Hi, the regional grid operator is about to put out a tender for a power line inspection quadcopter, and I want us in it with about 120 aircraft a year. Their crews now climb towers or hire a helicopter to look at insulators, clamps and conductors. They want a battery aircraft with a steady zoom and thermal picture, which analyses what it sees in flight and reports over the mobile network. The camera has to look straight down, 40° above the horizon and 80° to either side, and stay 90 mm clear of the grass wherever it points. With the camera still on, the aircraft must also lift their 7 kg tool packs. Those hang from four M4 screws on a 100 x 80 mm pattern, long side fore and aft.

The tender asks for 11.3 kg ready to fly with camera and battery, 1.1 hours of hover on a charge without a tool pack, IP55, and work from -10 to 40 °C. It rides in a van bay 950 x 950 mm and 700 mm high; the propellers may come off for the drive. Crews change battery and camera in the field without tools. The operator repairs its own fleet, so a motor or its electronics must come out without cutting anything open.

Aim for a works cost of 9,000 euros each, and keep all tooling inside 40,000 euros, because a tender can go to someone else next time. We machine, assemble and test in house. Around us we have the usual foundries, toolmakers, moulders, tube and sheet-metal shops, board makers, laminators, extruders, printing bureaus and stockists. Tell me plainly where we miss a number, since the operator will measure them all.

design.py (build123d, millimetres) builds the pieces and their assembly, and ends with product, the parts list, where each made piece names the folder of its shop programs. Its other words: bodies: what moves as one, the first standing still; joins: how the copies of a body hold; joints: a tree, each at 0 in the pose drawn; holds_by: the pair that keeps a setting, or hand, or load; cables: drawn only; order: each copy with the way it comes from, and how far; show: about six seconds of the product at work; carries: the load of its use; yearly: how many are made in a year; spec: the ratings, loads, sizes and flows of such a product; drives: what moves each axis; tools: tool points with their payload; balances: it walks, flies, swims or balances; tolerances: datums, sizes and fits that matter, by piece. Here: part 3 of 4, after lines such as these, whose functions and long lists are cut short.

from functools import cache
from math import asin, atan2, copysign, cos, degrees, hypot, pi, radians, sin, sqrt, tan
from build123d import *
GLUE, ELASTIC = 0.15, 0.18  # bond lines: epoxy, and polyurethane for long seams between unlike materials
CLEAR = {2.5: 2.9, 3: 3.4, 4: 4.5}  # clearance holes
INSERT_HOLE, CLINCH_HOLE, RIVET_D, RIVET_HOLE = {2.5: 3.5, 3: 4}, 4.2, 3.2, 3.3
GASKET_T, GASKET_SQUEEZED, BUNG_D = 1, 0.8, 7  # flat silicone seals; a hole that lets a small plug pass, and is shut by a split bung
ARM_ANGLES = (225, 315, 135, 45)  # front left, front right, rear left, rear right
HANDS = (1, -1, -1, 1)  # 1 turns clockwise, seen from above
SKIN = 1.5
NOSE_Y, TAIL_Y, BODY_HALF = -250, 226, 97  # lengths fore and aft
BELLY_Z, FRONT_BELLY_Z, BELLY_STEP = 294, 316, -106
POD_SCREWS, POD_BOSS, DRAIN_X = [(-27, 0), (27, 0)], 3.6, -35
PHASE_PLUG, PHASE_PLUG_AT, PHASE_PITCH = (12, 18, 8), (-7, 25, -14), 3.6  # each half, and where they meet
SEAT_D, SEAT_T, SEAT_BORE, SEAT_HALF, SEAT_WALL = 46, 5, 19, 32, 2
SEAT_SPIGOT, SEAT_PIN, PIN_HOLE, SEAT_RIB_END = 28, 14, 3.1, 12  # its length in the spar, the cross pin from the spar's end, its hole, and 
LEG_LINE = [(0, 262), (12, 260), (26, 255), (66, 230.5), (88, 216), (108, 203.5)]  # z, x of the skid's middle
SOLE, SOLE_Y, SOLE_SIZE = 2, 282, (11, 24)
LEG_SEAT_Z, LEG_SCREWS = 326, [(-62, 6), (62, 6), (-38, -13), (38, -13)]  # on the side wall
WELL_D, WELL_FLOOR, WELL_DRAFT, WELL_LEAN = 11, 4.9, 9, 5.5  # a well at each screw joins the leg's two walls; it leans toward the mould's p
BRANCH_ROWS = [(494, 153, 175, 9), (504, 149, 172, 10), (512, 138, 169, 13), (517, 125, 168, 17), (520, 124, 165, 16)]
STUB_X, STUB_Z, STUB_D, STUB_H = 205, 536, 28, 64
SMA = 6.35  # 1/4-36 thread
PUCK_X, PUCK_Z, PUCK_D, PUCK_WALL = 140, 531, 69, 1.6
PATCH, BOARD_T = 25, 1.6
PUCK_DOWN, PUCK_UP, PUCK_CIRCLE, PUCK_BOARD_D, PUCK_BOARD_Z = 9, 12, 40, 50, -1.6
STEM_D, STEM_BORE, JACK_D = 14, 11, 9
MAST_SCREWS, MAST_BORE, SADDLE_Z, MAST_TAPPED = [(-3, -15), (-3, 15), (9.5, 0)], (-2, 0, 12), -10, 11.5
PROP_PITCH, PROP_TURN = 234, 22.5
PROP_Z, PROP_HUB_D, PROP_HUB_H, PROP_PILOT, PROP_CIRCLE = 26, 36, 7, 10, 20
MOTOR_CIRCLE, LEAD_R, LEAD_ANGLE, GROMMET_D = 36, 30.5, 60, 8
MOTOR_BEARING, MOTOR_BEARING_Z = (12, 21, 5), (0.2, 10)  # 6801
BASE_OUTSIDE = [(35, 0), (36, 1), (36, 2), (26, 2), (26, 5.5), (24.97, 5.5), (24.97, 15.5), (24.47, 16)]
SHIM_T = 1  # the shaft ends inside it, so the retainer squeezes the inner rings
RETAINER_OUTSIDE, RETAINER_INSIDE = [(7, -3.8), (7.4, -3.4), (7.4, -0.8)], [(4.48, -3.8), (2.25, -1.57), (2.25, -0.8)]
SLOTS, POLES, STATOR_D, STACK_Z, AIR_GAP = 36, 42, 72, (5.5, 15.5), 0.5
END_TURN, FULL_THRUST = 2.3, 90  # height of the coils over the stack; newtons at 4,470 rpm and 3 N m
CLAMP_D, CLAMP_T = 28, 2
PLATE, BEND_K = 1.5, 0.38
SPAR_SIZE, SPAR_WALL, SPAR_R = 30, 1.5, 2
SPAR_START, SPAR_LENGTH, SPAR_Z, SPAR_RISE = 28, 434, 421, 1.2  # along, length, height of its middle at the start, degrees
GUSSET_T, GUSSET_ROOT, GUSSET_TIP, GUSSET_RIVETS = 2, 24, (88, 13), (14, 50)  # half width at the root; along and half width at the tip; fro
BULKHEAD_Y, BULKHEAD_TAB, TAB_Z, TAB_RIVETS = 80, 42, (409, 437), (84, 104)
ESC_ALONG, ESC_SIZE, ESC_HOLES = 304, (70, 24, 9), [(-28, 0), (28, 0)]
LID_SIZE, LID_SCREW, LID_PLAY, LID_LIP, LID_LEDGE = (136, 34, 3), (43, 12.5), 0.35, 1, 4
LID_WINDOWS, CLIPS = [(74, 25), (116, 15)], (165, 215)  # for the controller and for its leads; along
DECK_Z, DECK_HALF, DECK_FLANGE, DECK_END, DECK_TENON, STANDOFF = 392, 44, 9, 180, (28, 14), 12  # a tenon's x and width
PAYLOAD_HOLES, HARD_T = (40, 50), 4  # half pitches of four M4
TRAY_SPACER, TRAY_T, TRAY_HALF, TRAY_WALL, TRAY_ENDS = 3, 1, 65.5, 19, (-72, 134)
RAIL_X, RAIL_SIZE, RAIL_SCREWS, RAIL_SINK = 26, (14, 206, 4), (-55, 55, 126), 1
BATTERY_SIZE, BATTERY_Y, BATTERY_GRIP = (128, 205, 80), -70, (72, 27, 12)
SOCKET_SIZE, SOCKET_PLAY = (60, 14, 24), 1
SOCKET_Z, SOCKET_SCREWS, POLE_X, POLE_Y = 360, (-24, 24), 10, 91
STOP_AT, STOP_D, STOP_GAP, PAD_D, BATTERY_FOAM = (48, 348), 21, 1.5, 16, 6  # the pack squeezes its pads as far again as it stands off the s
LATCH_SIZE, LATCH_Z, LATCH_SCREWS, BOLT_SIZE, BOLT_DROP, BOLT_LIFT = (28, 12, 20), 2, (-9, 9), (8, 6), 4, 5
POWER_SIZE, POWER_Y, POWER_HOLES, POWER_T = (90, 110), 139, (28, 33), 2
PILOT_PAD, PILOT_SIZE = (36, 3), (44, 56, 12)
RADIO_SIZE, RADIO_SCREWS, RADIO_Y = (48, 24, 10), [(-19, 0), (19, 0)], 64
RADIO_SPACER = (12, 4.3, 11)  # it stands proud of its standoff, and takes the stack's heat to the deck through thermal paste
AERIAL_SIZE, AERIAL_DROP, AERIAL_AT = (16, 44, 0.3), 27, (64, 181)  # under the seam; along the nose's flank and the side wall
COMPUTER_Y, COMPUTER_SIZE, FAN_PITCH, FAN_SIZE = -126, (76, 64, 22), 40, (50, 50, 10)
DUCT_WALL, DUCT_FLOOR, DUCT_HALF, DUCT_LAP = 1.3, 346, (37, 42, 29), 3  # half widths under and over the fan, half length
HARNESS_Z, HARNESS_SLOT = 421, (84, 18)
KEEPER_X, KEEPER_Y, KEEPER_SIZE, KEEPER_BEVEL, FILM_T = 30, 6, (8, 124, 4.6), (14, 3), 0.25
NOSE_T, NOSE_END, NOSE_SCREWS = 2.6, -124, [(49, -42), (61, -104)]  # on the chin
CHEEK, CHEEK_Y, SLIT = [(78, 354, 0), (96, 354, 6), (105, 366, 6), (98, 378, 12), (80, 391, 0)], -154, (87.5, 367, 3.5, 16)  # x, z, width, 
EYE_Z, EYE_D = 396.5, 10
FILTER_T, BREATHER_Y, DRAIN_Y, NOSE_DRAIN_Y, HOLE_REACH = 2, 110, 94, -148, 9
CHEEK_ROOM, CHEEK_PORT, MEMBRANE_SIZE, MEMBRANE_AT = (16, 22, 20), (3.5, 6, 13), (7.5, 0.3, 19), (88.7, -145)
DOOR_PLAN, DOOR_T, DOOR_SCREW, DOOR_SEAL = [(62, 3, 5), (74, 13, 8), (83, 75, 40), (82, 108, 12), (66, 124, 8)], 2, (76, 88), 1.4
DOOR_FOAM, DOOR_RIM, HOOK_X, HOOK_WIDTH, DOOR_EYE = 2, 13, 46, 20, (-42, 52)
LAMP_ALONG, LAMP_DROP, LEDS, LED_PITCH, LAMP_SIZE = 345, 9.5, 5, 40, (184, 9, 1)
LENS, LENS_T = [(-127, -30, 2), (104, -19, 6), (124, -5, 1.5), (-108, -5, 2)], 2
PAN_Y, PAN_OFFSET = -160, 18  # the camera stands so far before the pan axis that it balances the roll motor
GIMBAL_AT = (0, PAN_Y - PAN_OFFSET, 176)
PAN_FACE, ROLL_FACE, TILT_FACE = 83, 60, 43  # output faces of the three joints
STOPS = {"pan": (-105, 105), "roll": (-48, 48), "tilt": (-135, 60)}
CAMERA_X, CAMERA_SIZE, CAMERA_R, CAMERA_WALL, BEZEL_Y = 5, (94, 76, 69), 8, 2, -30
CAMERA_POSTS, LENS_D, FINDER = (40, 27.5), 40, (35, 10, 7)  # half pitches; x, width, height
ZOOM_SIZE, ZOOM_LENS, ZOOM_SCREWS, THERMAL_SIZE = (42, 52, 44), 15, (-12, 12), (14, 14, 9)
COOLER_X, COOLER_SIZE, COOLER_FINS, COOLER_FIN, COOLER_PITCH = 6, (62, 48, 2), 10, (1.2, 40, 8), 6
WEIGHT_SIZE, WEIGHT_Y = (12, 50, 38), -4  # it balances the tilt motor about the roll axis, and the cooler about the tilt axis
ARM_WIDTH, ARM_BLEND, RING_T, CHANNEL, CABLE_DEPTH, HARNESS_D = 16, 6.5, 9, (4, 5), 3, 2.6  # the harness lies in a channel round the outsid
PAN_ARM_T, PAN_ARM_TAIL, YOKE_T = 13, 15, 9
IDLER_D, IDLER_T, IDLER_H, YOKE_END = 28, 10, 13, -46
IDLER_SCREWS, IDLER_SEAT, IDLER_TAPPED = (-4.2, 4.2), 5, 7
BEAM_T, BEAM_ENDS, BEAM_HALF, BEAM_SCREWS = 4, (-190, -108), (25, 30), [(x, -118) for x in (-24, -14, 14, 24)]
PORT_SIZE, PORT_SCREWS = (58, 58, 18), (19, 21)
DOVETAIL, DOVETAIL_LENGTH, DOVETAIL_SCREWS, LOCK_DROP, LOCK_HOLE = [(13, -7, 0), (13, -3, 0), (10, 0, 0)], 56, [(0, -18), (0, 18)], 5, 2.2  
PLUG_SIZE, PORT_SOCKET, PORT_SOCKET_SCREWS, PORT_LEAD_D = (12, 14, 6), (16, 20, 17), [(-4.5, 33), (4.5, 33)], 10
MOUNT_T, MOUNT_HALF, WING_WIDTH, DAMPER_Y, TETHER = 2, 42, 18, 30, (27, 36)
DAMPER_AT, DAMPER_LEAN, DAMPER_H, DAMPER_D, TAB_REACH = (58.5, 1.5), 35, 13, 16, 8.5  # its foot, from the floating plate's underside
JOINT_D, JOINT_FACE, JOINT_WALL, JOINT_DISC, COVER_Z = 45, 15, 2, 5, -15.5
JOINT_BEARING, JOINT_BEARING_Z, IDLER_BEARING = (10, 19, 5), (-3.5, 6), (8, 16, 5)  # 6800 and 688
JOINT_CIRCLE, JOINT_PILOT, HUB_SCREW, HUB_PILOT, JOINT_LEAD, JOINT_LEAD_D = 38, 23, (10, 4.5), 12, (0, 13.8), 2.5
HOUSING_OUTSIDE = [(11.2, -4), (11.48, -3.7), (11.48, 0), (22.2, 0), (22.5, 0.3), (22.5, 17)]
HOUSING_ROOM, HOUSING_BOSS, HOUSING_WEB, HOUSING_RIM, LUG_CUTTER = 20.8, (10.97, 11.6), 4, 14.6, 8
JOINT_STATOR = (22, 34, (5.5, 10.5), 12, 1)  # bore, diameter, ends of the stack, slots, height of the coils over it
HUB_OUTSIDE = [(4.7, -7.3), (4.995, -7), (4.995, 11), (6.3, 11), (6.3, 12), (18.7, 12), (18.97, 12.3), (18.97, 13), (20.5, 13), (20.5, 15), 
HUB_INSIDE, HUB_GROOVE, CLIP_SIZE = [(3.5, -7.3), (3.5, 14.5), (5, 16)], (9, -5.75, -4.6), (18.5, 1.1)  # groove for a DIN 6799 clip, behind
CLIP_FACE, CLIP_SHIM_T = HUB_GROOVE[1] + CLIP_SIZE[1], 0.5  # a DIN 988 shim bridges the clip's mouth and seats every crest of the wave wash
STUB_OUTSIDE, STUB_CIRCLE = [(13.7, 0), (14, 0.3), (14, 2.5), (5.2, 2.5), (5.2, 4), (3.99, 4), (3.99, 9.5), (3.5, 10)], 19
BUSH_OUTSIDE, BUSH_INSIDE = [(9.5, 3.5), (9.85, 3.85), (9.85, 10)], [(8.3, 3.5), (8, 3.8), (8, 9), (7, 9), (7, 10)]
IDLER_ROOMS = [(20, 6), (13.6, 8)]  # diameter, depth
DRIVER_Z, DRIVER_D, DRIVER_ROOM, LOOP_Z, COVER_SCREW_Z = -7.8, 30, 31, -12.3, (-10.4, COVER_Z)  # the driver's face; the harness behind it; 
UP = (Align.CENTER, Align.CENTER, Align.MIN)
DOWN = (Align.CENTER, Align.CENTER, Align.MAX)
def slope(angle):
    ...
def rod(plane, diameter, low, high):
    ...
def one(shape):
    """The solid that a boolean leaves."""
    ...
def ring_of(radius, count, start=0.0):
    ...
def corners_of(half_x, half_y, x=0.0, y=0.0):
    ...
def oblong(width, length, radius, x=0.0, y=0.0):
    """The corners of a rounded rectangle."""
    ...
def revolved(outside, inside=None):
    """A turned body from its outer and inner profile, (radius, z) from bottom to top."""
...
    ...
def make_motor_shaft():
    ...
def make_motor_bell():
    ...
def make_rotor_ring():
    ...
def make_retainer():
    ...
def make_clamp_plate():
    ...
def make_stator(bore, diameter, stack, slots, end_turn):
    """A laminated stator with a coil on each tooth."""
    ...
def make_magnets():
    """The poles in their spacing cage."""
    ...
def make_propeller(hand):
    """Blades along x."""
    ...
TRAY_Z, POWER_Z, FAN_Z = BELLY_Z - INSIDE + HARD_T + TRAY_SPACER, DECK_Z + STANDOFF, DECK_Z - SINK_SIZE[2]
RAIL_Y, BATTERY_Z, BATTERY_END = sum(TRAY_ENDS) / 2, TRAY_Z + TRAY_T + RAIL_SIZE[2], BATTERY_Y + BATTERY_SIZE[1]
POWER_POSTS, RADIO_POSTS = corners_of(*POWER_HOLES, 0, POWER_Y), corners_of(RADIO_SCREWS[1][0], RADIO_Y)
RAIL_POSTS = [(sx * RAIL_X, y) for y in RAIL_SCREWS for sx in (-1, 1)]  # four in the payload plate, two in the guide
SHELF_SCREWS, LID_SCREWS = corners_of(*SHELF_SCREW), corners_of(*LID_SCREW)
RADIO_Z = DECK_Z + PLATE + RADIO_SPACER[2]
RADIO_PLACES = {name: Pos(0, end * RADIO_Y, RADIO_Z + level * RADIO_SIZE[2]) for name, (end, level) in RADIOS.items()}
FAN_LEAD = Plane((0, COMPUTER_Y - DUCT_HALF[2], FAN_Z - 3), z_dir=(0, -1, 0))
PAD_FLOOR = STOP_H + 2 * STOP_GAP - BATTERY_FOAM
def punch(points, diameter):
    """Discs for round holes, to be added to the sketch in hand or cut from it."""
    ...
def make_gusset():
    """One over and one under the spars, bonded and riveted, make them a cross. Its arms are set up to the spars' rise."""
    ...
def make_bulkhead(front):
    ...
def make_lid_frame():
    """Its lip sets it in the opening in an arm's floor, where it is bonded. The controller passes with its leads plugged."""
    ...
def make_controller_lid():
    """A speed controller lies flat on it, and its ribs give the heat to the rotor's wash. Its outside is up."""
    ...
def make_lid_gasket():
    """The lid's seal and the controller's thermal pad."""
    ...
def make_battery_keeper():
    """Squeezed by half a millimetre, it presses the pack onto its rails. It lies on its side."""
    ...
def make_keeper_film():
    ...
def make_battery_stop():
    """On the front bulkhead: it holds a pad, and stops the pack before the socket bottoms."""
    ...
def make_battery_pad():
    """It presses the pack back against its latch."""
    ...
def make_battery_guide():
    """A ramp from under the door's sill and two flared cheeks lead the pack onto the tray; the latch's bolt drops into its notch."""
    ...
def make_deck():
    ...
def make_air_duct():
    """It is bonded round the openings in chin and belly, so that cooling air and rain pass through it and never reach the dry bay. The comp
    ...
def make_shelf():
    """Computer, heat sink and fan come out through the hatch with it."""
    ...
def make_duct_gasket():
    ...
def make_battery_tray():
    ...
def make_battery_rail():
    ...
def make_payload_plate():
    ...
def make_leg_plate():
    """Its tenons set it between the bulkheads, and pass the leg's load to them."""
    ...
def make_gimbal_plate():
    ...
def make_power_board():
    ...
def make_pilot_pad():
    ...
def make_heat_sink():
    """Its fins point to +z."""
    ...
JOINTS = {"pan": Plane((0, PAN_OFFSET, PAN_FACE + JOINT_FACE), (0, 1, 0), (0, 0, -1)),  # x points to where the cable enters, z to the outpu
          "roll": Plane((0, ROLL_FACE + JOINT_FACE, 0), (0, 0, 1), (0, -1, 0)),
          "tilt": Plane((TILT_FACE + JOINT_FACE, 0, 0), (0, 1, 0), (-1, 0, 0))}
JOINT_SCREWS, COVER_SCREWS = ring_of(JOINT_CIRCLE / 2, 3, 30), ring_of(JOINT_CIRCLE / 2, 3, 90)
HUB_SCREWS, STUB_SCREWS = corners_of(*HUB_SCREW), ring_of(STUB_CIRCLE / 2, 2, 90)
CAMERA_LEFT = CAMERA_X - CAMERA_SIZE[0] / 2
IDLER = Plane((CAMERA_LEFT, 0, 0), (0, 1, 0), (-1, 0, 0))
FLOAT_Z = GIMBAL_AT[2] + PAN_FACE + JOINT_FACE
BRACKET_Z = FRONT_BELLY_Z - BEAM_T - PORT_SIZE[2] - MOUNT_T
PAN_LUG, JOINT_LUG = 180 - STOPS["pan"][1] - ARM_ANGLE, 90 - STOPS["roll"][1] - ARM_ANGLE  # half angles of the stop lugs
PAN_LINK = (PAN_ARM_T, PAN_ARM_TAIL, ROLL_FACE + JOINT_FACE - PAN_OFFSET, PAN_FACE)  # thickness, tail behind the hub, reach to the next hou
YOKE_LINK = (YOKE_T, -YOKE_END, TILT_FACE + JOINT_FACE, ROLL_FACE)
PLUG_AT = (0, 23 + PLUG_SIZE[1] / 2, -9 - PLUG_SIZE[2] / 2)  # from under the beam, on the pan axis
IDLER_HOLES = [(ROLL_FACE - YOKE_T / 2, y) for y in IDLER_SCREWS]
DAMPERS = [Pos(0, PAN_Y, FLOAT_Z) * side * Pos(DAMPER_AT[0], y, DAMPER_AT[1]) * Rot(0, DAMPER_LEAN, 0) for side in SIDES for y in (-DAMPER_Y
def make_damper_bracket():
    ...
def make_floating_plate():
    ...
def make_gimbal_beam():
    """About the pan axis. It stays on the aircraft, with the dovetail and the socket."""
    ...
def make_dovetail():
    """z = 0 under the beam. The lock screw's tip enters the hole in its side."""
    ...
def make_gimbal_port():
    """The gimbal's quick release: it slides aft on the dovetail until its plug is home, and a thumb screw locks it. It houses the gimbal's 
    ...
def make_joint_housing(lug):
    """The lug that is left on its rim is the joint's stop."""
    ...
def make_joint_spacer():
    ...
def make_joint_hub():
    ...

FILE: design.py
def link_side(thickness, tail, reach, drop):
    """A link seen from the side: x runs from its hub's axis along the first leg, and y = 0 is the hub's face."""
    back, end = reach + RING_T, -drop - JOINT_D / 2 - 0.5
    inner, neck = back - thickness, JOINT_D / 2 + 2 - drop
    step = [(inner, neck + 8, 4), (reach, neck, ARM_BLEND)] if thickness > RING_T else []
    return [(-tail, -thickness, 0), (inner, -thickness, ARM_BLEND), *step, (reach, end, 0), (back, end, 0), (back, 0, thickness + ARM_BLEND), (-tail, 0, 0)]


def paddle(diameter, length):
    """A round on the end of an arm that runs along x."""
    with BuildSketch(mode=Mode.PRIVATE) as plan:
        Circle(diameter / 2)
        Rectangle(length, ARM_WIDTH, align=(Align.MIN, Align.CENTER))
        fillet(plan.vertices().filter_by(lambda v: 0 < v.X < diameter / 2), ARM_BLEND)
    return plan.face()


def link_channel(link, width, start, end):
    """The harness's channel, from start beyond the hub's axis to end before the next joint's."""
    thickness, _, reach, drop = link
    corners = lambda more: [(start - more, end - drop - more, 0), (reach + RING_T, end - drop - more, 0), (reach + RING_T, 0, thickness + ARM_BLEND), (start - more, 0, 0)]
    return one(prism(corners(0), Plane.XY, -width / 2, width / 2) - prism(corners(10), Plane.XY, -width, width, CHANNEL[1]))


def link_ring(link):
    """The plane of the joint that a link carries."""
    return Plane((link[2], -link[3], 0), (0, 1, 0), (-1, 0, 0))


def make_link(link):
    """Pan arm and yoke: an angle from a joint's hub to the ring that carries the next housing."""
    thickness, tail, reach, drop = link
    ring, hub = link_ring(link), Plane.XZ
    with BuildPart() as part:
        add(prism(link_side(*link), Plane.XY, -JOINT_D, JOINT_D))
        extrude(ring * paddle(JOINT_D, drop + 1), tail + reach + 1, both=True, mode=Mode.INTERSECT)
        add([rod(hub, HUB_PILOT, 0, CHANNEL[1]), link_channel(link, CHANNEL[0], 0, 0)], mode=Mode.SUBTRACT)
        add([hub.location * Pos(x, y, thickness) * countersunk(2.5, thickness) for x, y in HUB_SCREWS], mode=Mode.SUBTRACT)
        add([rod(ring, JOINT_PILOT, -RING_T, 0), rod(ring, DRIVER_ROOM, -RING_T, -JOINT_WALL)], mode=Mode.SUBTRACT)
        with BuildSketch(ring):
            add(punch([JOINT_LEAD], JOINT_LEAD_D) + punch(COVER_SCREWS, 2.5))
        extrude(amount=-RING_T, mode=Mode.SUBTRACT)
        add([ring.location * Pos(x, y, -RING_T) * FLIP * countersunk(2.5, RING_T) for x, y in JOINT_SCREWS], mode=Mode.SUBTRACT)
    return part.part


def make_channel_seal(link):
    """A slit rubber profile round the harness; it fills the channel from under the hub to under the cover's gasket."""
    thickness, _, reach, drop = link
    x, radius = reach + RING_T - CABLE_DEPTH, thickness + ARM_BLEND - CABLE_DEPTH
    with BuildPart() as part:
        add(link_channel(link, CHANNEL[0] + 0.4, HUB_PILOT / 2 + 3, DRIVER_ROOM / 2 + 0.5))
        with BuildLine():
            FilletPolyline((0, -CABLE_DEPTH), (x, -CABLE_DEPTH), (x, -drop), radius=radius)
        with BuildSketch(Plane.YZ):
            with Locations((-CABLE_DEPTH, 0)):
                Circle(HARNESS_D / 2)
        sweep(mode=Mode.SUBTRACT)
    return part.part


def make_pan_arm():
    return make_link(PAN_LINK)


def make_yoke():
    with BuildPart() as part:
        add(make_link(YOKE_LINK))
        for z in IDLER_SCREWS:
            end = Plane((YOKE_END, -YOKE_T / 2, z), z_dir=(1, 0, 0))
            add([rod(end, 2.5, 0, IDLER_TAPPED), rod(end, 2.05, 0, IDLER_TAPPED + 2)], mode=Mode.SUBTRACT)
    return part.part


def make_idler_arm():
    """z = 0 on the yoke's end, and x runs aft from the tilt axis."""
    with BuildPart() as part:
        extrude(paddle(IDLER_D, ROLL_FACE), IDLER_T, dir=(0, 0, 1))
        Cylinder(IDLER_D / 2, IDLER_H, align=UP)
        chamfer(part.edges().group_by(Axis.Z)[-1], 1)
        for diameter, depth in IDLER_ROOMS:
            Cylinder(diameter / 2, depth, align=UP, mode=Mode.SUBTRACT)
        with Locations([(x, y, IDLER_T) for x, y in IDLER_HOLES]):
            CounterBoreHole(CLEAR[2.5] / 2, 2.5, IDLER_T - IDLER_SEAT)
    return part.part


def make_idler_bush():
    """The idler bearing's seat; it is bonded in line with the tilt motor."""
    with BuildPart() as part:
        add(revolved(BUSH_OUTSIDE, BUSH_INSIDE))
    return part.part


def make_idler_stub():
    with BuildPart() as part:
        add(revolved(STUB_OUTSIDE))
        add([Pos(x, y, STUB_OUTSIDE[2][1]) * countersunk(2.5, 4) for x, y in STUB_SCREWS], mode=Mode.SUBTRACT)
    return part.part


def camera_body(wall=0.0):
    with BuildPart() as part:
        with Locations((CAMERA_X, 0, 0)):
            Box(*(size - 2 * wall for size in CAMERA_SIZE))
        fillet(part.edges(), CAMERA_R - wall)
    return part.part


BEZEL = Plane((CAMERA_X, BEZEL_Y, 0), (1, 0, 0), (0, 1, 0))  # z points aft
BEZEL_SCREWS = [BEZEL.location * Pos(x, y) for x, y in corners_of(*CAMERA_POSTS)]
CAMERA_BACK = CAMERA_SIZE[1] / 2
COOLER = Plane((0, CAMERA_BACK - CAMERA_WALL - COOLER_SIZE[2], 0), (1, 0, 0), (0, 1, 0))  # on the zoom camera's back; z points aft
COOLER_FIN_X = [COOLER_X + COOLER_PITCH * (k - (COOLER_FINS - 1) / 2) for k in range(COOLER_FINS)]


def make_camera_housing():
    """The tilt joint stands in a well in its right side, whose floor has the arc for the stop lug."""
    tilt, (low, high) = JOINTS["tilt"], STOPS["tilt"]
    arc = Face(Wire.make_polygon([(r, 0, JOINT_FACE + z) for r, z in ((20.3, -1), (23.1, -1), (23.1, 2.4), (20.3, 2.4))]))
    with BuildPart() as part:
        add(camera_body())
        add(camera_body(CAMERA_WALL), mode=Mode.SUBTRACT)
        add(rod(tilt, JOINT_D + 5, 7, JOINT_FACE + JOINT_DISC))
        with Locations(BEZEL_SCREWS):
            Cylinder(5.3, CAMERA_BACK - BEZEL_Y - 4, align=UP)
            Cylinder(CLEAR[2.5] / 2, 10, mode=Mode.SUBTRACT)
            with Locations((0, 0, 5)):
                Cylinder(2.6, 70, align=UP, mode=Mode.SUBTRACT)
        split(bisect_by=BEZEL.offset(GASKET_SQUEEZED))
        add([rod(tilt, JOINT_D + 1.2, 0, JOINT_FACE), rod(tilt, HUB_PILOT + 0.3, 0, JOINT_FACE + JOINT_DISC)], mode=Mode.SUBTRACT)
        add(tilt.location * Rot(0, 0, 180 - high - JOINT_LUG) * Solid.revolve(arc, high - low + 2 * JOINT_LUG, Axis.Z), mode=Mode.SUBTRACT)
        add([tilt.location * Pos(x, y, JOINT_FACE + JOINT_DISC) * countersunk(2.5, JOINT_DISC + 1) for x, y in HUB_SCREWS], mode=Mode.SUBTRACT)
        with BuildSketch(IDLER):  # the hub's screws go in through the wide holes, which the balance weight shuts
            add(punch(HUB_SCREWS, 6) + punch(STUB_SCREWS, CLEAR[2.5]))
        extrude(amount=-CAMERA_WALL, mode=Mode.SUBTRACT)
        add(prism(oblong(COOLER_PITCH * (COOLER_FINS - 1) + COOLER_FIN[0] + 0.6, COOLER_FIN[1] + 0.6, 0, COOLER_X), COOLER, 0, 10), mode=Mode.SUBTRACT)
    return part.part


def make_bezel_gasket():
    width, _, height = CAMERA_SIZE
    with BuildPart() as part:
        with BuildSketch():
            RectangleRounded(width, height, CAMERA_R)
            RectangleRounded(width - 6, height - 6, CAMERA_R - 3, mode=Mode.SUBTRACT)
            add(punch(corners_of(*CAMERA_POSTS), 10.6))
            add(punch(corners_of(*CAMERA_POSTS), CLEAR[2.5]), mode=Mode.SUBTRACT)
        extrude(amount=GASKET_T)
    return part.part


def make_camera_cooler():
    """It is bonded in the housing's back and carries the zoom camera, whose heat its fins give to the air."""
    with BuildPart() as part:
        with Locations((COOLER_X, 0)):
            Box(*COOLER_SIZE, align=UP)
        with Locations([(x, 0, COOLER_SIZE[2]) for x in COOLER_FIN_X]):
            Box(*COOLER_FIN, align=UP)
        with Locations([(x, 0) for x in ZOOM_SCREWS]):
            Cylinder(CLEAR[2.5] / 2, COOLER_SIZE[2], align=UP, mode=Mode.SUBTRACT)
    return part.part


def make_balance_weight():
    """About the tilt axis. The idler stub's screws draw it onto the housing's wall."""
    with BuildPart() as part:
        with Locations((0, WEIGHT_Y, 0)):
            Box(*WEIGHT_SIZE)
        with BuildSketch(Plane.YZ):
            add(punch(STUB_SCREWS, 2.5))
        extrude(amount=WEIGHT_SIZE[0], both=True, mode=Mode.SUBTRACT)
    return part.part


def make_camera_bezel():
    face = Plane((0, -CAMERA_BACK, 0), (1, 0, 0), (0, 1, 0))
    x, width, height = FINDER
    with BuildPart() as part:
        add(camera_body())
        add(camera_body(CAMERA_WALL + 1.5), mode=Mode.SUBTRACT)
        with Locations(BEZEL_SCREWS):
            Cylinder(4, 4.8, align=DOWN)
            Cylinder(INSERT_HOLE[2.5] / 2, 5.4, align=DOWN, mode=Mode.SUBTRACT)
        split(bisect_by=BEZEL, keep=Keep.BOTTOM)
        with BuildSketch(face):
            with Locations((CAMERA_X, 0)):
                RectangleRounded(CAMERA_SIZE[0] - 2 * CAMERA_R - 1, CAMERA_SIZE[2] - 2 * CAMERA_R - 3, 3)
        extrude(amount=0.6, mode=Mode.SUBTRACT)
        for depth, rim in ((2.2, 0.3), (5, -1.5)):  # a rebate for each pane, and the opening behind it
            with BuildSketch(face):
                Circle(LENS_D / 2 + rim)
                with Locations((x, 0)):
                    Rectangle(width + 2 * rim, height + 2 * rim)
            extrude(amount=depth, mode=Mode.SUBTRACT)
    return part.part


# ---------------------------------------------------------------- bought parts

def socket(size, top):
    return Solid.extrude(Face(Wire.make_polygon([(x, y, top) for x, y in ring_of(0.42 * size, 6)])), (0, 0, -0.4 * size))


def make_screw(standard, size, length):
    """ISO 4762 cap, ISO 7380 button or ISO 10642 countersunk socket screw."""
    r = size / 2
    shank = [(0.8 * r, -length), (r, 0.12 * size - length)]
    if standard == "ISO4762":
        rim = {2.5: 2.25, 3: 2.75, 4: 3.5}[size]
        head = [(r, 0), (rim, 0), (rim, 0.9 * size), (0.9 * rim, size)]
    elif standard == "ISO7380":
        rim = {2.5: 2.35, 3: 2.85, 4: 3.8}[size]
        head = [(r, 0), (rim, 0), (rim, 0.08 * size), (0.91 * rim, 0.22 * size), (0.7 * rim, 0.42 * size), (0.5 * rim, 0.55 * size)]
    else:
        head = [(r, -0.62 * size), (1.12 * size, 0)]
    with BuildPart() as part:
        add(revolved([*shank, *head]))
        add(socket(size, head[-1][1]), mode=Mode.SUBTRACT)
    return part.part


def make_turned(outside, inside=None):
    with BuildPart() as part:
        add(revolved(outside, inside))
    return part.part


def make_sleeve(outer, inner, low, high):
    return make_turned([(outer / 2, low), (outer / 2, high)], [(inner / 2, low), (inner / 2, high)] if inner else None)


def make_bearing_ring(sizes, outer):
    """A ring of a deep-groove bearing; the balls are drawn as one bead on the inner ring, which runs in the outer ring's groove."""
    bore, outside, width = sizes
    split_r = bore / 2 + 0.1625 * (outside - bore)
    race = lambda play: [(split_r + play + rise, z) for rise, z in ((0, 0), (0, width / 2 - 0.9), (0.5, width / 2 - 0.5), (0.5, width / 2 + 0.5), (0, width / 2 + 0.9), (0, width))]
    if outer:
        return make_turned([(outside / 2 - 0.3, 0), (outside / 2, 0.3), (outside / 2, width - 0.3), (outside / 2 - 0.3, width)], race(0.1))
    return make_turned(race(0), [(bore / 2 + 0.3, 0), (bore / 2, 0.3), (bore / 2, width - 0.3), (bore / 2 + 0.3, width)])

def make_clip():
    diameter, thickness = CLIP_SIZE
    with BuildPart() as part:
        with BuildSketch():
            Circle(diameter / 2)
            Circle(HUB_GROOVE[0] / 2, mode=Mode.SUBTRACT)
            Rectangle(diameter, 0.88 * HUB_GROOVE[0], align=(Align.MIN, Align.CENTER), mode=Mode.SUBTRACT)
        extrude(amount=thickness)
    return part.part


def make_spar():
    """Along x. Its rivet holes are drilled through those of gussets and bulkhead, in the jig that holds the motor seats level."""
    with BuildPart() as part:
        with BuildSketch(Plane.YZ):
            RectangleRounded(SPAR_SIZE, SPAR_SIZE, SPAR_R)
            Rectangle(SPAR_SIZE - 2 * SPAR_WALL, SPAR_SIZE - 2 * SPAR_WALL, mode=Mode.SUBTRACT)
        extrude(amount=SPAR_LENGTH)
        with Locations(gusset_rivets()):
            Cylinder(RIVET_HOLE / 2, 10, mode=Mode.SUBTRACT)
        with BuildSketch(Plane.XZ):
            add(punch([(x, 0) for x in TAB_RIVETS], RIVET_HOLE) + punch([(SPAR_LENGTH - SEAT_PIN, 0)], PIN_HOLE))
        extrude(amount=SPAR_SIZE, both=True, mode=Mode.SUBTRACT)
    return part.part


def gusset_rivets():
    """The seats of the rivets' heads under and over a spar."""
    height = SPAR_SIZE / 2 + GLUE + GUSSET_T
    return [Pos(x + side * (height - GUSSET_T / 2) * slope(SPAR_RISE), 0, side * height) * Rot(90 - 90 * side, 0, 0) for side in (-1, 1) for x in GUSSET_RIVETS]


def make_rivet(plate):
    """A blind rivet as set, through a plate and a spar's wall."""
    r, grip = RIVET_D / 2, plate + GLUE + SPAR_WALL
    return make_turned([(r, -grip - 2.5), (r + 0.7, -grip - 1), (r + 0.7, -grip), (r, -grip), (r, 0), (2 * r, 0), (2 * r, 0.3), (r, 0.9)])


def make_radio():
    """A cased module with two through holes; its plugs are in its sides."""
    with BuildPart() as part:
        add(make_unit(RADIO_SIZE))
        with Locations(RADIO_SCREWS):
            Cylinder(CLEAR[3] / 2, RADIO_SIZE[2], align=UP, mode=Mode.SUBTRACT)
    return part.part


def make_phase_plug(side):
    """The motor's plug (side 1), whose nose is tight in the arm's socket (side -1); they meet at x = 0."""
    length, width, height = PHASE_PLUG
    with BuildPart() as part:
        with Locations((side * length / 2, 0)):
            Box(*PHASE_PLUG)
        Box(6, width - 2, height - 2 + 0.02 * side, align=(Align.MAX, Align.CENTER, Align.CENTER), mode=Mode.ADD if side > 0 else Mode.SUBTRACT)
    return part.part


def make_latch_case():
    """y = 0 on the pack's rear face, z = 0 on the rails. Its spring is inside."""
    with BuildPart() as part:
        with Locations((0, LATCH_SIZE[1] / 2, LATCH_Z + LATCH_SIZE[2] / 2)):
            Box(*LATCH_SIZE)
            Box(BOLT_SIZE[0] + 0.2, BOLT_SIZE[1] + 0.2, LATCH_SIZE[2], mode=Mode.SUBTRACT)
            with Locations([(x, 0) for x in LATCH_SCREWS]):
                Cylinder(CLEAR[3] / 2, LATCH_SIZE[1], rotation=(90, 0, 0), mode=Mode.SUBTRACT)
    return part.part


def make_latch_bolt():
    """Its bevel rides up the guide's ramp; a finger lifts it by the tab."""
    front, rear, top = (LATCH_SIZE[1] - BOLT_SIZE[1]) / 2, (LATCH_SIZE[1] + BOLT_SIZE[1]) / 2, LATCH_Z + LATCH_SIZE[2]
    with BuildPart() as part:
        with BuildSketch(Plane.YZ):
            Polygon((rear - 0.5, -BOLT_DROP), (rear, -BOLT_DROP), (rear, top), (front, top), (front, -0.5), align=None)
        extrude(amount=BOLT_SIZE[0] / 2, both=True)
        add(prism(oblong(20, 26, 3, 0, front + 12), Plane.XY, top, top + 3))
    return part.part


def make_port_socket():
    """About the pan axis, with z = 0 under the beam."""
    with BuildPart() as part:
        with Locations((0, PORT_SIZE[1] / 2, 0)):
            Box(*PORT_SOCKET, align=(Align.CENTER, Align.MIN, Align.MAX))
        with Locations(PLUG_AT):
            Box(*(size + 0.2 for size in PLUG_SIZE), mode=Mode.SUBTRACT)
        with Locations(PORT_SOCKET_SCREWS):
            Cylinder(1.5, 7.5, align=DOWN, mode=Mode.SUBTRACT)
    return part.part


def make_axis_driver():
    """A ring board on a collar that centres it on the housing. Its encoder reads the magnet off the axis; one socket takes the harness in, the other passes it on through the shaft."""
    with BuildPart() as part:
        add(revolved([(DRIVER_D / 2, DRIVER_Z - BOARD_T), (DRIVER_D / 2, DRIVER_Z), (12.4, DRIVER_Z), (12.4, -JOINT_WALL - 0.3)],
                     [(4.5, DRIVER_Z - BOARD_T), (4.5, DRIVER_Z), (10.5, DRIVER_Z), (10.5, HOUSING_OUTSIDE[0][1]), (11.53, HOUSING_OUTSIDE[0][1]), (11.53, -JOINT_WALL - 0.3)]))
        with Locations((13.2, 0, DRIVER_Z)):
            Box(2.6, 6, 3.4, align=UP)
        with Locations((-12, 0, DRIVER_Z - BOARD_T)):
            Box(4, 6, 4.2, align=DOWN)
    return part.part


def make_unit(size, tapped=(), thread=3, depth=6, ribs=0, edge=0.6):
    """A cased unit that stands on z = 0, with tapped holes beneath and cooling ribs on top."""
    with BuildPart() as part:
        Box(*size, align=UP)
        fillet(part.edges().filter_by(Axis.Z), min(3, size[1] / 5))
        chamfer(part.edges().group_by(Axis.Z)[-1], edge)
        if ribs:
            with Locations([(0, size[1] * (k + 1) / (ribs + 1) - size[1] / 2, size[2]) for k in range(ribs)]):
                Box(size[0] - 12, 2, 3, mode=Mode.SUBTRACT)
        if tapped:
            with Locations(tapped):
                Cylinder(thread / 2, depth, align=UP, mode=Mode.SUBTRACT)
    return part.part


def make_battery():
    """z = 0 on the rails, y = 0 at its plug; at the rear a grip for three fingers, and two threads for the latch."""
    (_, length, _), (grip_width, grip_reach, grip_height) = BATTERY_SIZE, BATTERY_GRIP
    depth = SOCKET_SIZE[2] - BULKHEAD_Y - BATTERY_Y + STOP_GAP + 0.5
    with BuildPart() as part:
        Box(*BATTERY_SIZE, align=(Align.CENTER, Align.MIN, Align.MIN))
        fillet(part.edges().filter_by(Axis.Y), 9)
        chamfer(part.faces().sort_by(Axis.Y)[0].edges(), 2)
        with Locations((0, 0, SOCKET_Z - BATTERY_Z)):
            Box(SOCKET_SIZE[0] + 2 * SOCKET_PLAY, 2 * depth, SOCKET_SIZE[1] + 2 * SOCKET_PLAY, mode=Mode.SUBTRACT)
            with Locations([(sx * POLE_X, depth, 0) for sx in (-1, 1)]):  # its two poles
                Cylinder(3, depth - 2, rotation=(90, 0, 0), align=UP)
        with BuildSketch(Plane.XY.offset(50)):
            with Locations((0, length)):
                RectangleRounded(grip_width, 2 * grip_reach, 10)
                RectangleRounded(grip_width - 10, 2 * grip_reach - 10, 5, mode=Mode.SUBTRACT)
        extrude(amount=grip_height)
        with Locations([(x, length, LATCH_Z + LATCH_SIZE[2] / 2) for x in LATCH_SCREWS]):
            Cylinder(1.5, 12, rotation=(90, 0, 0), mode=Mode.SUBTRACT)
    return part.part


def make_battery_socket():
    """Its two sprung contacts float in it."""
    with BuildPart() as part:
        add(make_unit(SOCKET_SIZE, [(x, 0) for x in SOCKET_SCREWS], edge=2))
        with Locations([(sx * POLE_X, 0, SOCKET_SIZE[2]) for sx in (-1, 1)]):
            Cylinder(3, 15, align=DOWN, mode=Mode.SUBTRACT)
    return part.part


def make_fan():
    with BuildPart() as part:
        with BuildSketch():
            RectangleRounded(*FAN_SIZE[:2], 4)
            Circle(FAN_SIZE[0] / 2 - 1.5, mode=Mode.SUBTRACT)
            Circle(11)
            with PolarLocations(FAN_SIZE[0] / 4 + 4, 7):
                Rectangle(FAN_SIZE[0] / 2 - 9, 4, rotation=15)
            add(punch(corners_of(FAN_PITCH / 2, FAN_PITCH / 2), CLEAR[3]), mode=Mode.SUBTRACT)
        extrude(amount=FAN_SIZE[2])
    return part.part


def make_pilot_camera():
    """Its lens looks along +z from z = 0."""
    with BuildPart() as part:
        Cylinder(EYE_D / 2 - 0.1, 10, align=DOWN)
        with Locations((0, 0, -9)):
            Box(16, 16, 14, align=DOWN)
    return part.part


def make_zoom_camera():
    """z = 0 at its back, the lens toward +z."""
    width, length, height = ZOOM_SIZE
    with BuildPart() as part:
        add(make_unit((width, height, length), [(x, 0) for x in ZOOM_SCREWS], 2.5))
        with Locations((0, 0, length)):
            Cylinder(LENS_D / 2, ZOOM_LENS, align=UP)
        with Locations((0, 0, length + ZOOM_LENS)):
            Cylinder(LENS_D / 2 - 3, 2, align=DOWN, mode=Mode.SUBTRACT)
    return part.part


def make_gimbal_rotor():
    """A steel ring with fourteen poles."""
    with BuildPart() as part:
        add(revolved([(20.5, 5), (20.5, 13)], [(17.4, 5), (17.4, 11), (19, 11), (19, 13)]))
        with Locations((0, 0, 8)):
            with PolarLocations(17.4, 14):
                Box(3, 1, 6, mode=Mode.SUBTRACT)
    return part.part


def make_damper():
    """A silicone ball between two tapped end plates."""
    with BuildPart() as part:
        add(revolved([(7, 0), (7, 1.5), (5.5, 2.2), (7.2, 4), (DAMPER_D / 2, DAMPER_H / 2), (7.2, DAMPER_H - 4), (5.5, DAMPER_H - 2.2), (7, DAMPER_H - 1.5), (7, DAMPER_H)]))
        with Locations((0, 0, 2.5), (0, 0, DAMPER_H - 2.5)):
            Cylinder(1.5, 5, mode=Mode.SUBTRACT)
    return part.part


def make_grommet(hole, bore, wall, lip=1.0):
    """For a round hole in a wall that stands on z = 0."""
    r = hole / 2 + 0.1
    return make_turned([(r + 1, -lip), (r + 1, 0), (r, 0), (r, wall), (r + 0.3, wall), (r + 0.3, wall + lip)], [(bore / 2, -lip), (bore / 2, wall + lip)])


def make_oval_grommet(slot):
    with BuildPart() as part:
        with BuildSketch(Plane.XY.offset(-0.8)):
            SlotOverall(slot[0] + 2, slot[1] + 2)
            SlotOverall(slot[0] - 2, slot[1] - 2, mode=Mode.SUBTRACT)
        extrude(amount=PLATE + 1.6)
        with BuildSketch():
            SlotOverall(slot[0] + 4, slot[1] + 4)
            SlotOverall(slot[0] + 0.2, slot[1] + 0.2, mode=Mode.SUBTRACT)
        extrude(amount=PLATE, mode=Mode.SUBTRACT)
    return part.part


def make_cable_clip():
    """The cables run along x."""
    with BuildPart() as part:
        with BuildSketch(Plane.YZ):
            RectangleRounded(24, 14, 2, align=(Align.CENTER, Align.MIN))
            with Locations((0, 7.2)):
                RectangleRounded(21.6, 11, 1, mode=Mode.SUBTRACT)
        extrude(amount=4, both=True)
    return part.part


def make_lock_nut():
    """ISO 10511 M3."""
    with BuildPart() as part:
        with BuildSketch():
            RegularPolygon(2.75, 6, major_radius=False)
        extrude(amount=2.4)
        Cylinder(2.5, 4, align=UP)
        Cylinder(1.5, 4, align=UP, mode=Mode.SUBTRACT)
    return part.part


def make_stub_antenna():
    r = STUB_D / 2
    return make_turned([(r + 1.2, 0), (r + 0.6, 14), (r + 0.1, 14.6), (r - 0.7, STUB_H - 2), (r - 2.5, STUB_H)], [(SMA / 2, 0), (SMA / 2, 8), (0, 8), (0, STUB_H)])


# ---------------------------------------------------------------- places

GIMBAL = Pos(GIMBAL_AT)
AXES = [GIMBAL * plane.location for plane in JOINTS.values()]
ROTORS = [motor * Rot(0, 0, hand * PROP_TURN - angle) for motor, hand, angle in zip(MOTORS, HANDS, ARM_ANGLES)]  # x along the blades
BELLS = [motor * Rot(0, 0, 45 - angle) for motor, angle in zip(MOTORS, ARM_ANGLES)]
PUCKS = [side * Pos(PUCK_X, 0, PUCK_Z) for side in SIDES]
BULKHEADS = [side * Location(Plane((0, BULKHEAD_Y, 0), (-1, 0, 0), (0, 1, 0))) for side in SIDES]  # front, rear; z points away from the middle
DOOR_SCREWS = [TAIL.location * Pos(sx * DOOR_SCREW[0], DOOR_SCREW[1]) for sx in (-1, 1)]
LAMP_BOARD = Plane(LAMP.location * Pos(0, -LAMP_DROP, -SKIN - GLUE - LAMP_SIZE[2]))
GUSSETS = [Pos(0, 0, SPAR_Z + z) * Rot(0, 0, 45) for z in (-SPAR_SIZE / 2 - GLUE - GUSSET_T, SPAR_SIZE / 2 + GLUE)]
PILOT_Z, PORT_Z = GUSSETS[1].position.Z + GUSSET_T, BRACKET_Z + MOUNT_T
BATTERY_STOPS = [BULKHEADS[0] * Pos(sx * STOP_AT[0], STOP_AT[1]) * FLIP for sx in (-1, 1)]
KEEPERS = [Pos(sx * KEEPER_X, KEEPER_Y, BATTERY_Z + BATTERY_SIZE[2] + FILM_T) * Plane.YZ.location for sx in (-1, 1)]
LATCH, SHELF, BEAM = Pos(0, BATTERY_END, BATTERY_Z), Pos(0, COMPUTER_Y, DECK_Z), Pos(0, PAN_Y, FRONT_BELLY_Z - BEAM_T)
# Each transmitter has two aerials at opposite corners, so the pack never shades both
AERIALS = [mirrored(Plane(wall.location * Pos(x, -AERIAL_DROP, INSIDE - AERIAL_SIZE[2])), sx * end, 1) for sx in (1, -1) for wall, x, end in zip((NOSE_WALL, SIDE_WALL), AERIAL_AT, (1, -1))]
HUBS = [axis * Rot(0, 0, turn) for axis, turn in zip(AXES, (0, 90, 0))]
PAN_ARM, YOKE, IDLER_AXIS = GIMBAL * Pos(0, PAN_OFFSET, PAN_FACE) * Plane.YZ.location, GIMBAL * Pos(0, ROLL_FACE), GIMBAL * IDLER.location
IDLER_ARM = IDLER_AXIS * Pos(0, 0, CAMERA_LEFT - YOKE_END)


def nut_strip_place(sx):
    front, rear = (Vector(sx * x, y) for x, y in NOSE_SCREWS)
    return CHIN.location * Location(Plane((front + rear) / 2 + Vector(0, 0, INSIDE - HARD_T), x_dir=rear - front))


def pattern(places, points, z=0.0, turn=Location()):
    return [place * Pos(x, y, z) * turn for place in places for x, y in points]


if __name__ == "__main__":
    screw = cache(make_screw)
    turned, sleeve = make_turned, cache(make_sleeve)
    insert_3, insert_25, washer = sleeve(4, 3, -4, 0), sleeve(3.5, 2.5, -4, 0), sleeve(9, 4.3, 0, 0.8)
    leg, mast, lens, lamp_board, rail, radio, aerial = make_leg(), make_mast(), make_lamp_lens(), make_lamp_board(), make_battery_rail(), make_radio(), Box(*AERIAL_SIZE, align=UP)
    propellers = {hand: make_propeller(hand) for hand in (1, -1)}
    belly_plug = turned([(4, -3), (5, -2), (5, -GLUE), (3.2, -GLUE), (3.2, SKIN)])
    at = lambda places, piece: [place * piece for place in places]
    assembly = Compound(children=[
        Location() * make_lower_shell(),  # Lower shell-1
        Location() * make_upper_skin(),  # Upper skin-1
        Location() * make_hatch_frame(),  # Hatch frame-1
        Location() * make_hatch_seal(),  # Hatch seal-1
        Location() * make_hatch(),  # Hatch-1
        *at([Pos(x, y, z - 3) for x, y, z in hatch_screws()], insert_3),  # Hatch insert
        *at([Pos(seat) for seat in hatch_screws()], sleeve(7, 3.2, 0, 1)),  # Hatch washer
        *at([Pos(x, y, z + 1) for x, y, z in hatch_screws()], screw("ISO7380", 3, 8)),  # Hatch screw, nylon patch
        CHIN.location * make_nose_panel(),  # Nose panel-1
        CHIN.location * make_intake_filter(),  # Intake filter-1
        *at([nut_strip_place(sx) for sx in (-1, 1)], make_nut_strip()),  # Nut strip
        *at([CHIN.location * Pos(sx * x, y, NOSE_T) for sx in (-1, 1) for x, y in NOSE_SCREWS], screw("ISO10642", 3, 8)),  # Nose screw, nylon patch
        *at(pattern([BEAM], corners_of(*PORT_SCREWS)[:2], BEAM_T, FLIP), insert_3),  # Lug insert
        *at([Pos(sx * MEMBRANE_AT[0], MEMBRANE_AT[1] + MEMBRANE_SIZE[1] / 2, SLIT[1]) for sx in (-1, 1)], Box(*MEMBRANE_SIZE)),  # Vent membrane
        Location() * make_cheek_vent(-1),  # Left cheek vent-1
        Location() * make_cheek_vent(1),  # Right cheek vent-1
        Location(Plane((0, NOSE_Y + 1.5, EYE_Z), (1, 0, 0), (0, -1, 0))) * make_pilot_camera(),  # Pilot camera-1
        Pos(0, BREATHER_Y, BELLY_Z) * belly_plug,  # Breather-1
        Pos(0, DRAIN_Y, BELLY_Z) * belly_plug,  # Drain valve-1
        TAIL.location * Pos(0, 0, DOOR_SEAL) * make_battery_door(),  # Battery door-1
        TAIL.location * Pos(0, 0, DOOR_SEAL - DOOR_FOAM) * make_door_seal(),  # Door seal-1
        *at([place * Pos(0, 0, INSIDE - HARD_T) for place in DOOR_SCREWS], make_door_nut()),  # Door nut
        *at(pattern(DOOR_SCREWS, [(0, 0)], DOOR_SEAL + DOOR_RIM), washer),  # Door washer
        *at(pattern(DOOR_SCREWS, [(0, 0)], DOOR_SEAL + DOOR_RIM + 0.8), turned([(1.6, -22), (2, -21.6), (2, -14.5), (1.5, -14), (1.5, -1), (2, -0.5), (2, 0), (4, 0), (4, 6), (8, 6), (8, 9.5)])),  # Thumb screw
        *at(pattern(DOOR_SCREWS, [(0, 0)], DOOR_SEAL), sleeve(6.4, 3, 0, 0.5)),  # Retaining washer
        *at([mirrored(LAMP.offset(ELASTIC + LENS_T / 2), *signs, turn_over=True) for signs in QUARTERS], lens),  # Lamp lens
        *at([mirrored(LAMP_BOARD, *signs) for signs in QUARTERS], lamp_board),  # Lamp board

        *at(SIDES, leg),  # Leg
        *at(pattern(SIDES, [(LEG_LINE[0][1], -SOLE_Y), (LEG_LINE[0][1], SOLE_Y)]), make_sole()),  # Sole
        *at([side * LEG_SEAT.location * Pos(0, 0, INSIDE - HARD_T) for side in SIDES], make_leg_plate()),  # Leg plate
        *at(pattern([side * LEG_SEAT.location for side in SIDES], LEG_SCREWS, GLUE + WELL_FLOOR), washer),  # Leg washer
        *at(pattern([side * LEG_SEAT.location for side in SIDES], LEG_SCREWS, GLUE + WELL_FLOOR + 0.8), screw("ISO7380", 4, 12)),  # Leg screw, nylon patch

        *at(SIDES, mast),  # Mast
        *at([side * MAST.location for side in SIDES], make_mast_saddle()),  # Mast saddle
        *at(pattern([side * MAST.location for side in SIDES], MAST_SCREWS, 2, FLIP), sleeve(4, 3, -6, 0)),  # Mast insert
        *at(pattern([side * MAST.location for side in SIDES], MAST_SCREWS, SADDLE_Z, FLIP), screw("ISO4762", 3, 20)),  # Mast screw, nylon patch
        *at(pattern(SIDES, [(STUB_X, 0)], STUB_Z), turned([(JACK_D / 2, -12), (JACK_D / 2, 0), (SMA / 2, 0), (SMA / 2, 7)])),  # Antenna jack
        *at(pattern(SIDES, [(STUB_X, 0)], STUB_Z), make_stub_antenna()),  # Stub antenna
        *at(pattern(SIDES, [(PUCK_X, 0)], BRANCH_ROWS[-1][0]), make_puck_stem()),  # Puck stem
        *at(PUCKS, make_puck_base()),  # Puck base
        *at(PUCKS, make_puck_cap()),  # Puck cap
        *at(pattern(PUCKS, [(0, 0)], PUCK_BOARD_Z), make_compass_board()),  # Compass board
        *at(pattern(PUCKS, [(0, 0)]), make_unit((PATCH, PATCH, 7))),  # Backup receiver
        *at(pattern(PUCKS, PUCK_SCREWS, PUCK_BOARD_Z - 2.5, FLIP), turned([(0.3, -9.5), (1.1, -7.7), (1.1, 0), (2.1, 0), (2.1, 1), (1.4, 1.8)])),  # Puck screw

        BULKHEADS[0] * make_bulkhead(True),  # Front bulkhead-1
        BULKHEADS[1] * make_bulkhead(False),  # Rear bulkhead-1
        *at(SPARS, make_spar()),  # Arm spar
        *at(GUSSETS, make_gusset()),  # Gusset
        *at([spar * place for spar in SPARS for place in gusset_rivets()], make_rivet(GUSSET_T)),  # Gusset rivet
        *at([spar * Pos(x, hand * (SPAR_SIZE / 2 + GLUE + PLATE)) * Rot(-90 * hand, 0, 0) for spar, hand in zip(SPARS, HANDS) for x in TAB_RIVETS], make_rivet(PLATE)),  # Tab rivet
        *at(pattern(SPARS, [(along - SPAR_START, 0) for along in CLIPS], -SPAR_SIZE / 2, FLIP), make_cable_clip()),  # Cable clip
        *at(LIDS, make_lid_frame()),  # Lid frame
        *at(pattern(LIDS, LID_SCREWS, 0, FLIP), insert_25),  # Lid insert
        *at(pattern(LIDS, [(0, 0)], -GASKET_SQUEEZED), make_lid_gasket()),  # Lid gasket
        *at(pattern(LIDS, [(0, 0)], -GASKET_SQUEEZED, FLIP), make_controller_lid()),  # Controller lid
        *at(LIDS, make_unit(ESC_SIZE, ESC_HOLES, 2.5, 5)),  # Speed controller
        *at(pattern(LIDS, ESC_HOLES, -GASKET_SQUEEZED - LID_SIZE[2], FLIP), screw("ISO10642", 2.5, 8)),  # Controller screw, thread lock
        *at(pattern(LIDS, LID_SCREWS, -GASKET_SQUEEZED - LID_SIZE[2], FLIP), screw("ISO10642", 2.5, 8)),  # Lid screw, nylon patch
        *at(pattern(BULKHEADS, [(0, HARNESS_Z)]), make_oval_grommet(HARNESS_SLOT)),  # Bulkhead grommet
        Pos(0, 0, DECK_Z) * make_deck(),  # Deck-1
        *at(KEEPERS, make_battery_keeper()),  # Battery keeper
        *at(KEEPERS, make_keeper_film()),  # Keeper film
        *at([Pos(x, y, DECK_Z) for x, y in POWER_POSTS + RADIO_POSTS], sleeve(CLINCH_HOLE, 3, 0, STANDOFF)),  # Board standoff
        Pos(0, POWER_Y, POWER_Z) * make_power_board(),  # Power board-1
        *at([Pos(x, y, POWER_Z + POWER_T) for x, y in POWER_POSTS], screw("ISO7380", 3, 8)),  # Board screw, thread lock
        Pos(0, 0, PILOT_Z) * make_pilot_pad(),  # Flight controller pad-1
        Pos(0, 0, PILOT_Z + PILOT_PAD[1]) * make_unit(PILOT_SIZE),  # Flight controller-1
        *at([Pos(x, y, DECK_Z + PLATE) for x, y in RADIO_POSTS], sleeve(*RADIO_SPACER[:2], 0, RADIO_SPACER[2])),  # Radio spacer
        RADIO_PLACES["Gimbal converter"] * radio,  # Gimbal converter-1
        RADIO_PLACES["Modem"] * radio,  # Modem-1
        RADIO_PLACES["Satellite receiver"] * radio,  # Satellite receiver-1
        RADIO_PLACES["Control radio"] * radio,  # Control radio-1
        *at([Pos(x, y, RADIO_Z + 2 * RADIO_SIZE[2]) for x, y in RADIO_POSTS], screw("ISO7380", 3, 25)),  # Radio screw, thread lock
        *at(AERIALS[:2], aerial),  # Radio antenna
        *at(AERIALS[2:], aerial),  # Modem antenna
        Location() * make_air_duct(),  # Air duct-1
        FAN_LEAD.location * make_grommet(BUNG_D, 1.6, DUCT_WALL),  # Fan bung-1
        *at(pattern([SHELF], SHELF_SCREWS, -GASKET_SQUEEZED), insert_3),  # Duct insert
        SHELF * Pos(0, 0, -GASKET_SQUEEZED) * make_duct_gasket(),  # Duct gasket-1
        SHELF * make_shelf(),  # Computer shelf-1
        *at(pattern([SHELF], SHELF_SCREWS, PLATE), screw("ISO7380", 3, 8)),  # Shelf screw, nylon patch
        SHELF * Pos(0, 0, PLATE) * make_unit(COMPUTER_SIZE, corners_of(FAN_PITCH / 2, FAN_PITCH / 2), depth=9, ribs=7),  # Computer-1
        SHELF * FLIP * make_heat_sink(),  # Heat sink-1
        Pos(0, COMPUTER_Y, FAN_Z) * FLIP * make_fan(),  # Fan-1
        *at(pattern([Pos(0, COMPUTER_Y)], corners_of(FAN_PITCH / 2, FAN_PITCH / 2), FAN_Z - FAN_SIZE[2], FLIP), screw("ISO4762", 3, 35)),  # Fan screw, thread lock
        BULKHEADS[0] * Pos(0, SOCKET_Z) * FLIP * make_battery_socket(),  # Battery socket-1
        *at(pattern(BULKHEADS[:1], [(x, SOCKET_Z) for x in SOCKET_SCREWS], PLATE), screw("ISO7380", 3, 6)),  # Socket screw, thread lock
        Pos(0, 0, BELLY_Z - INSIDE) * make_payload_plate(),  # Payload plate-1
        *at([Pos(x, y, BELLY_Z) * FLIP for x, y in corners_of(*PAYLOAD_HOLES)], screw("ISO7380", 4, 6)),  # Payload screw, nylon patch
        *at([Pos(x, y, TRAY_Z) for x, y in RAIL_POSTS[:4]], sleeve(7, 3.2, -TRAY_SPACER, 0)),  # Tray spacer
        Pos(0, 0, TRAY_Z) * make_battery_tray(),  # Battery tray-1
        *at([Pos(x, 0, TRAY_Z + TRAY_T) for x in (-RAIL_X, RAIL_X)], rail),  # Battery rail
        *at([Pos(x, y, BATTERY_Z - RAIL_SINK) for x, y in RAIL_POSTS], screw("ISO10642", 3, 10)),  # Rail screw, thread lock
        Location() * make_battery_guide(),  # Battery guide-1
        *at([Pos(x, y, TRAY_Z) for x, y in RAIL_POSTS[4:]], insert_3),  # Guide insert
        *at(BATTERY_STOPS, make_battery_stop()),  # Battery stop
        *at(pattern(BATTERY_STOPS, [(0, 0)], PAD_FLOOR), make_battery_pad()),  # Battery pad
        Pos(0, BATTERY_Y, BATTERY_Z) * make_battery(),  # Battery-1
        LATCH * make_latch_case(),  # Latch case-1
        LATCH * make_latch_bolt(),  # Latch bolt-1
        *at([LATCH * Pos(x, LATCH_SIZE[1], LATCH_Z + LATCH_SIZE[2] / 2) * Rot(-90, 0, 0) for x in LATCH_SCREWS], screw("ISO7380", 3, 16)),  # Latch screw, thread lock

        *at(MOTORS[::3], make_pod(1)),  # Pod A
        *at(MOTORS[1:3], make_pod(-1)),  # Pod B
        *at(MOTORS[::3], make_pod_pad(1)),  # Pod pad A
        *at(MOTORS[1:3], make_pod_pad(-1)),  # Pod pad B
        *at(MOTORS[::3], make_arm_seal(1)),  # Arm seal A
        *at(MOTORS[1:3], make_arm_seal(-1)),  # Arm seal B
        *at(pattern(MOTORS, POD_SCREWS, -SEAT_T - POD_BOSS, FLIP), screw("ISO4762", 3, 8)),  # Pod screw, nylon patch
        *at(MOTORS, make_motor_seat()),  # Motor seat
        *at([motor * SPAR_END * Pos(-SEAT_PIN, SPAR_SIZE / 2) * Rot(90, 0, 0) for motor in MOTORS], turned([(1.2, 0), (1.5, 0.3), (1.5, SPAR_SIZE - 0.3), (1.2, SPAR_SIZE)])),  # Seat pin
        *at(pattern(MOTORS, [LEAD_AT]), make_grommet(GROMMET_D, 6, BASE_OUTSIDE[2][1])),  # Grommet
        *at([motor * Pos(PHASE_PLUG_AT) for motor in MOTORS], make_phase_plug(-1)),  # Motor socket
        *at([motor * Pos(PHASE_PLUG_AT) for motor in MOTORS], make_phase_plug(1)),  # Motor plug
        *at(MOTORS, make_motor_base()),  # Motor base
        *at(pattern(MOTORS, MOTOR_SCREWS, -SEAT_T, FLIP), screw("ISO4762", 4, 12)),  # Motor screw, thread lock
        *at(MOTORS, make_stator(50, STATOR_D, STACK_Z, SLOTS, END_TURN)),  # Stator
        *at([motor * Pos(0, 0, z) for motor in MOTORS for z in MOTOR_BEARING_Z], make_bearing_ring(MOTOR_BEARING, True)),  # Motor bearing outer ring
        *at([motor * Pos(0, 0, z) for motor in MOTORS for z in MOTOR_BEARING_Z], make_bearing_ring(MOTOR_BEARING, False)),  # Motor bearing inner ring
        *at(MOTORS, make_bearing_spacer()),  # Bearing spacer
        *at(BELLS, make_shaft_spacer()),  # Shaft spacer
        *at(BELLS, make_motor_shaft()),  # Motor shaft
        *at(BELLS, make_motor_bell()),  # Motor bell
        *at(BELLS, make_rotor_ring()),  # Rotor ring
        *at(BELLS, make_magnets()),  # Rotor magnets
        *at(BELLS, sleeve(15, 12.05, MOTOR_BEARING_Z[0] - SHIM_T, MOTOR_BEARING_Z[0])),  # Shim
        *at(BELLS, make_retainer()),  # Retainer
        *at(pattern(BELLS, [(0, 0)], RETAINER_OUTSIDE[0][1], FLIP), screw("ISO10642", 4, 10)),  # Shaft screw, thread lock

        *at(pattern(ROTORS[::3], [(0, 0)], PROP_Z), propellers[1]),  # Clockwise propeller
        *at(pattern(ROTORS[1:3], [(0, 0)], PROP_Z), propellers[-1]),  # Counter-clockwise propeller
        *at(pattern(BELLS, [(0, 0)], PROP_Z + PROP_HUB_H), make_clamp_plate()),  # Clamp plate
        *at(pattern(BELLS, PROP_SCREWS, PROP_Z + PROP_HUB_H + CLAMP_T), screw("ISO4762", 3, 16)),  # Propeller screw, thread lock

        Pos(0, BEAM_SCREWS[0][1], FRONT_BELLY_Z - INSIDE) * make_gimbal_plate(),  # Gimbal hard point-1
        Pos(0, BEAM_SCREWS[0][1], FRONT_BELLY_Z) * sleeve(PORT_LEAD_D + 0.3, 2 * HARNESS_D + 0.2, 0, 7),  # Sleeve bung-1
        BEAM * make_gimbal_beam(),  # Gimbal beam-1
        *at([Pos(x, y, FRONT_BELLY_Z - BEAM_T) * FLIP for x, y in BEAM_SCREWS], screw("ISO7380", 4, 10)),  # Beam screw, nylon patch
        *at(pattern([BEAM], corners_of(*PORT_SCREWS)[:2], 0, FLIP), screw("ISO10642", 3, 8)),  # Lug screw, nylon patch
        BEAM * make_dovetail(),  # Dovetail-1
        BEAM * make_port_socket(),  # Gimbal socket-1
        *at(pattern([BEAM], DOVETAIL_SCREWS + PORT_SOCKET_SCREWS, BEAM_T), screw("ISO10642", 3, 10)),  # Dovetail screw, thread lock
        Pos(0, PAN_Y, PORT_Z) * make_gimbal_port(),  # Gimbal port-1
        Pos(0, PAN_Y, PORT_Z + 3) * make_unit((24, 46, 6)),  # Gimbal controller-1
        BEAM * Pos(PLUG_AT) * Box(*PLUG_SIZE),  # Gimbal plug-1
        BEAM * Pos(PORT_SIZE[0] / 2, 0, -LOCK_DROP) * Rot(0, 90, 0) * insert_3,  # Lock insert-1
        BEAM * Pos(PORT_SIZE[0] / 2, 0, -LOCK_DROP) * Rot(0, 90, 0) * turned([(0.6, -20), (1, -19), (1, -15), (1.5, -14.5), (1.5, 0), (3, 0), (3, 2.5), (6, 2.5), (6, 5)]),  # Lock screw-1
        Pos(0, PAN_Y, BRACKET_Z) * make_damper_bracket(),  # Damper bracket-1
        *at(pattern([Pos(0, PAN_Y)], corners_of(*PORT_SCREWS), PORT_Z, FLIP), insert_3),  # Port insert
        *at(pattern([Pos(0, PAN_Y)], corners_of(*PORT_SCREWS), BRACKET_Z, FLIP), screw("ISO7380", 3, 8)),  # Port screw, thread lock
        *at(DAMPERS, make_damper()),  # Damper
        *at([place * end for place in DAMPERS for end in (Pos(0, 0, DAMPER_H + MOUNT_T), Pos(0, 0, -MOUNT_T) * FLIP)], screw("ISO7380", 3, 6)),  # Damper screw, thread lock
        Pos(0, PAN_Y, FLOAT_Z) * make_floating_plate(),  # Floating plate-1
        *at([Pos(x, y, FLOAT_Z + MOUNT_T) for x, y in corners_of(*TETHER, 0, PAN_Y)[2:]], turned([(1.5, -7), (1.5, 0), (2, 0), (2, 20), (3.5, 20), (3.5, 23)])),  # Tether screw
        *at([Pos(x, y, FLOAT_Z) * FLIP for x, y in corners_of(*TETHER, 0, PAN_Y)[2:]], make_lock_nut()),  # Tether nut
        AXES[0] * make_joint_housing(PAN_LUG),  # Pan housing-1
        *at(AXES[1:], make_joint_housing(JOINT_LUG)),  # Joint housing
        *at(AXES, make_stator(*JOINT_STATOR)),  # Gimbal stator
        *at([axis * Pos(0, 0, z) for axis in AXES for z in JOINT_BEARING_Z], make_bearing_ring(JOINT_BEARING, True)),  # Joint bearing outer ring
        *at([axis * Pos(0, 0, z) for axis in AXES for z in JOINT_BEARING_Z], make_bearing_ring(JOINT_BEARING, False)),  # Joint bearing inner ring
        *at(AXES, make_joint_spacer()),  # Joint spacer
        *at(HUBS, make_joint_hub()),  # Joint hub
        *at(AXES, make_gimbal_rotor()),  # Gimbal rotor
        *at(pattern(AXES, [(0, 0)], HUB_GROOVE[1]), make_clip()),  # Hub clip
        *at(AXES, sleeve(16, 10.05, CLIP_FACE, CLIP_FACE + CLIP_SHIM_T)),  # Clip shim
        *at(AXES, sleeve(12.9, 10.1, CLIP_FACE + CLIP_SHIM_T, JOINT_BEARING_Z[0])),  # Wave washer
        *at(AXES, sleeve(16, 10.05, HUB_OUTSIDE[0][1], HUB_OUTSIDE[0][1] + 1.5)),  # Encoder magnet
        *at(AXES, make_axis_driver()),  # Axis driver
        *at(pattern(AXES, [JOINT_LEAD]), sleeve(JOINT_LEAD_D - 0.1, 1.8, -JOINT_WALL - 0.5, HOUSING_WEB)),  # Lead sleeve
        *at(pattern(AXES[:1], JOINT_SCREWS, -MOUNT_T, FLIP), screw("ISO10642", 2.5, 6)),  # Pan joint screw, thread lock
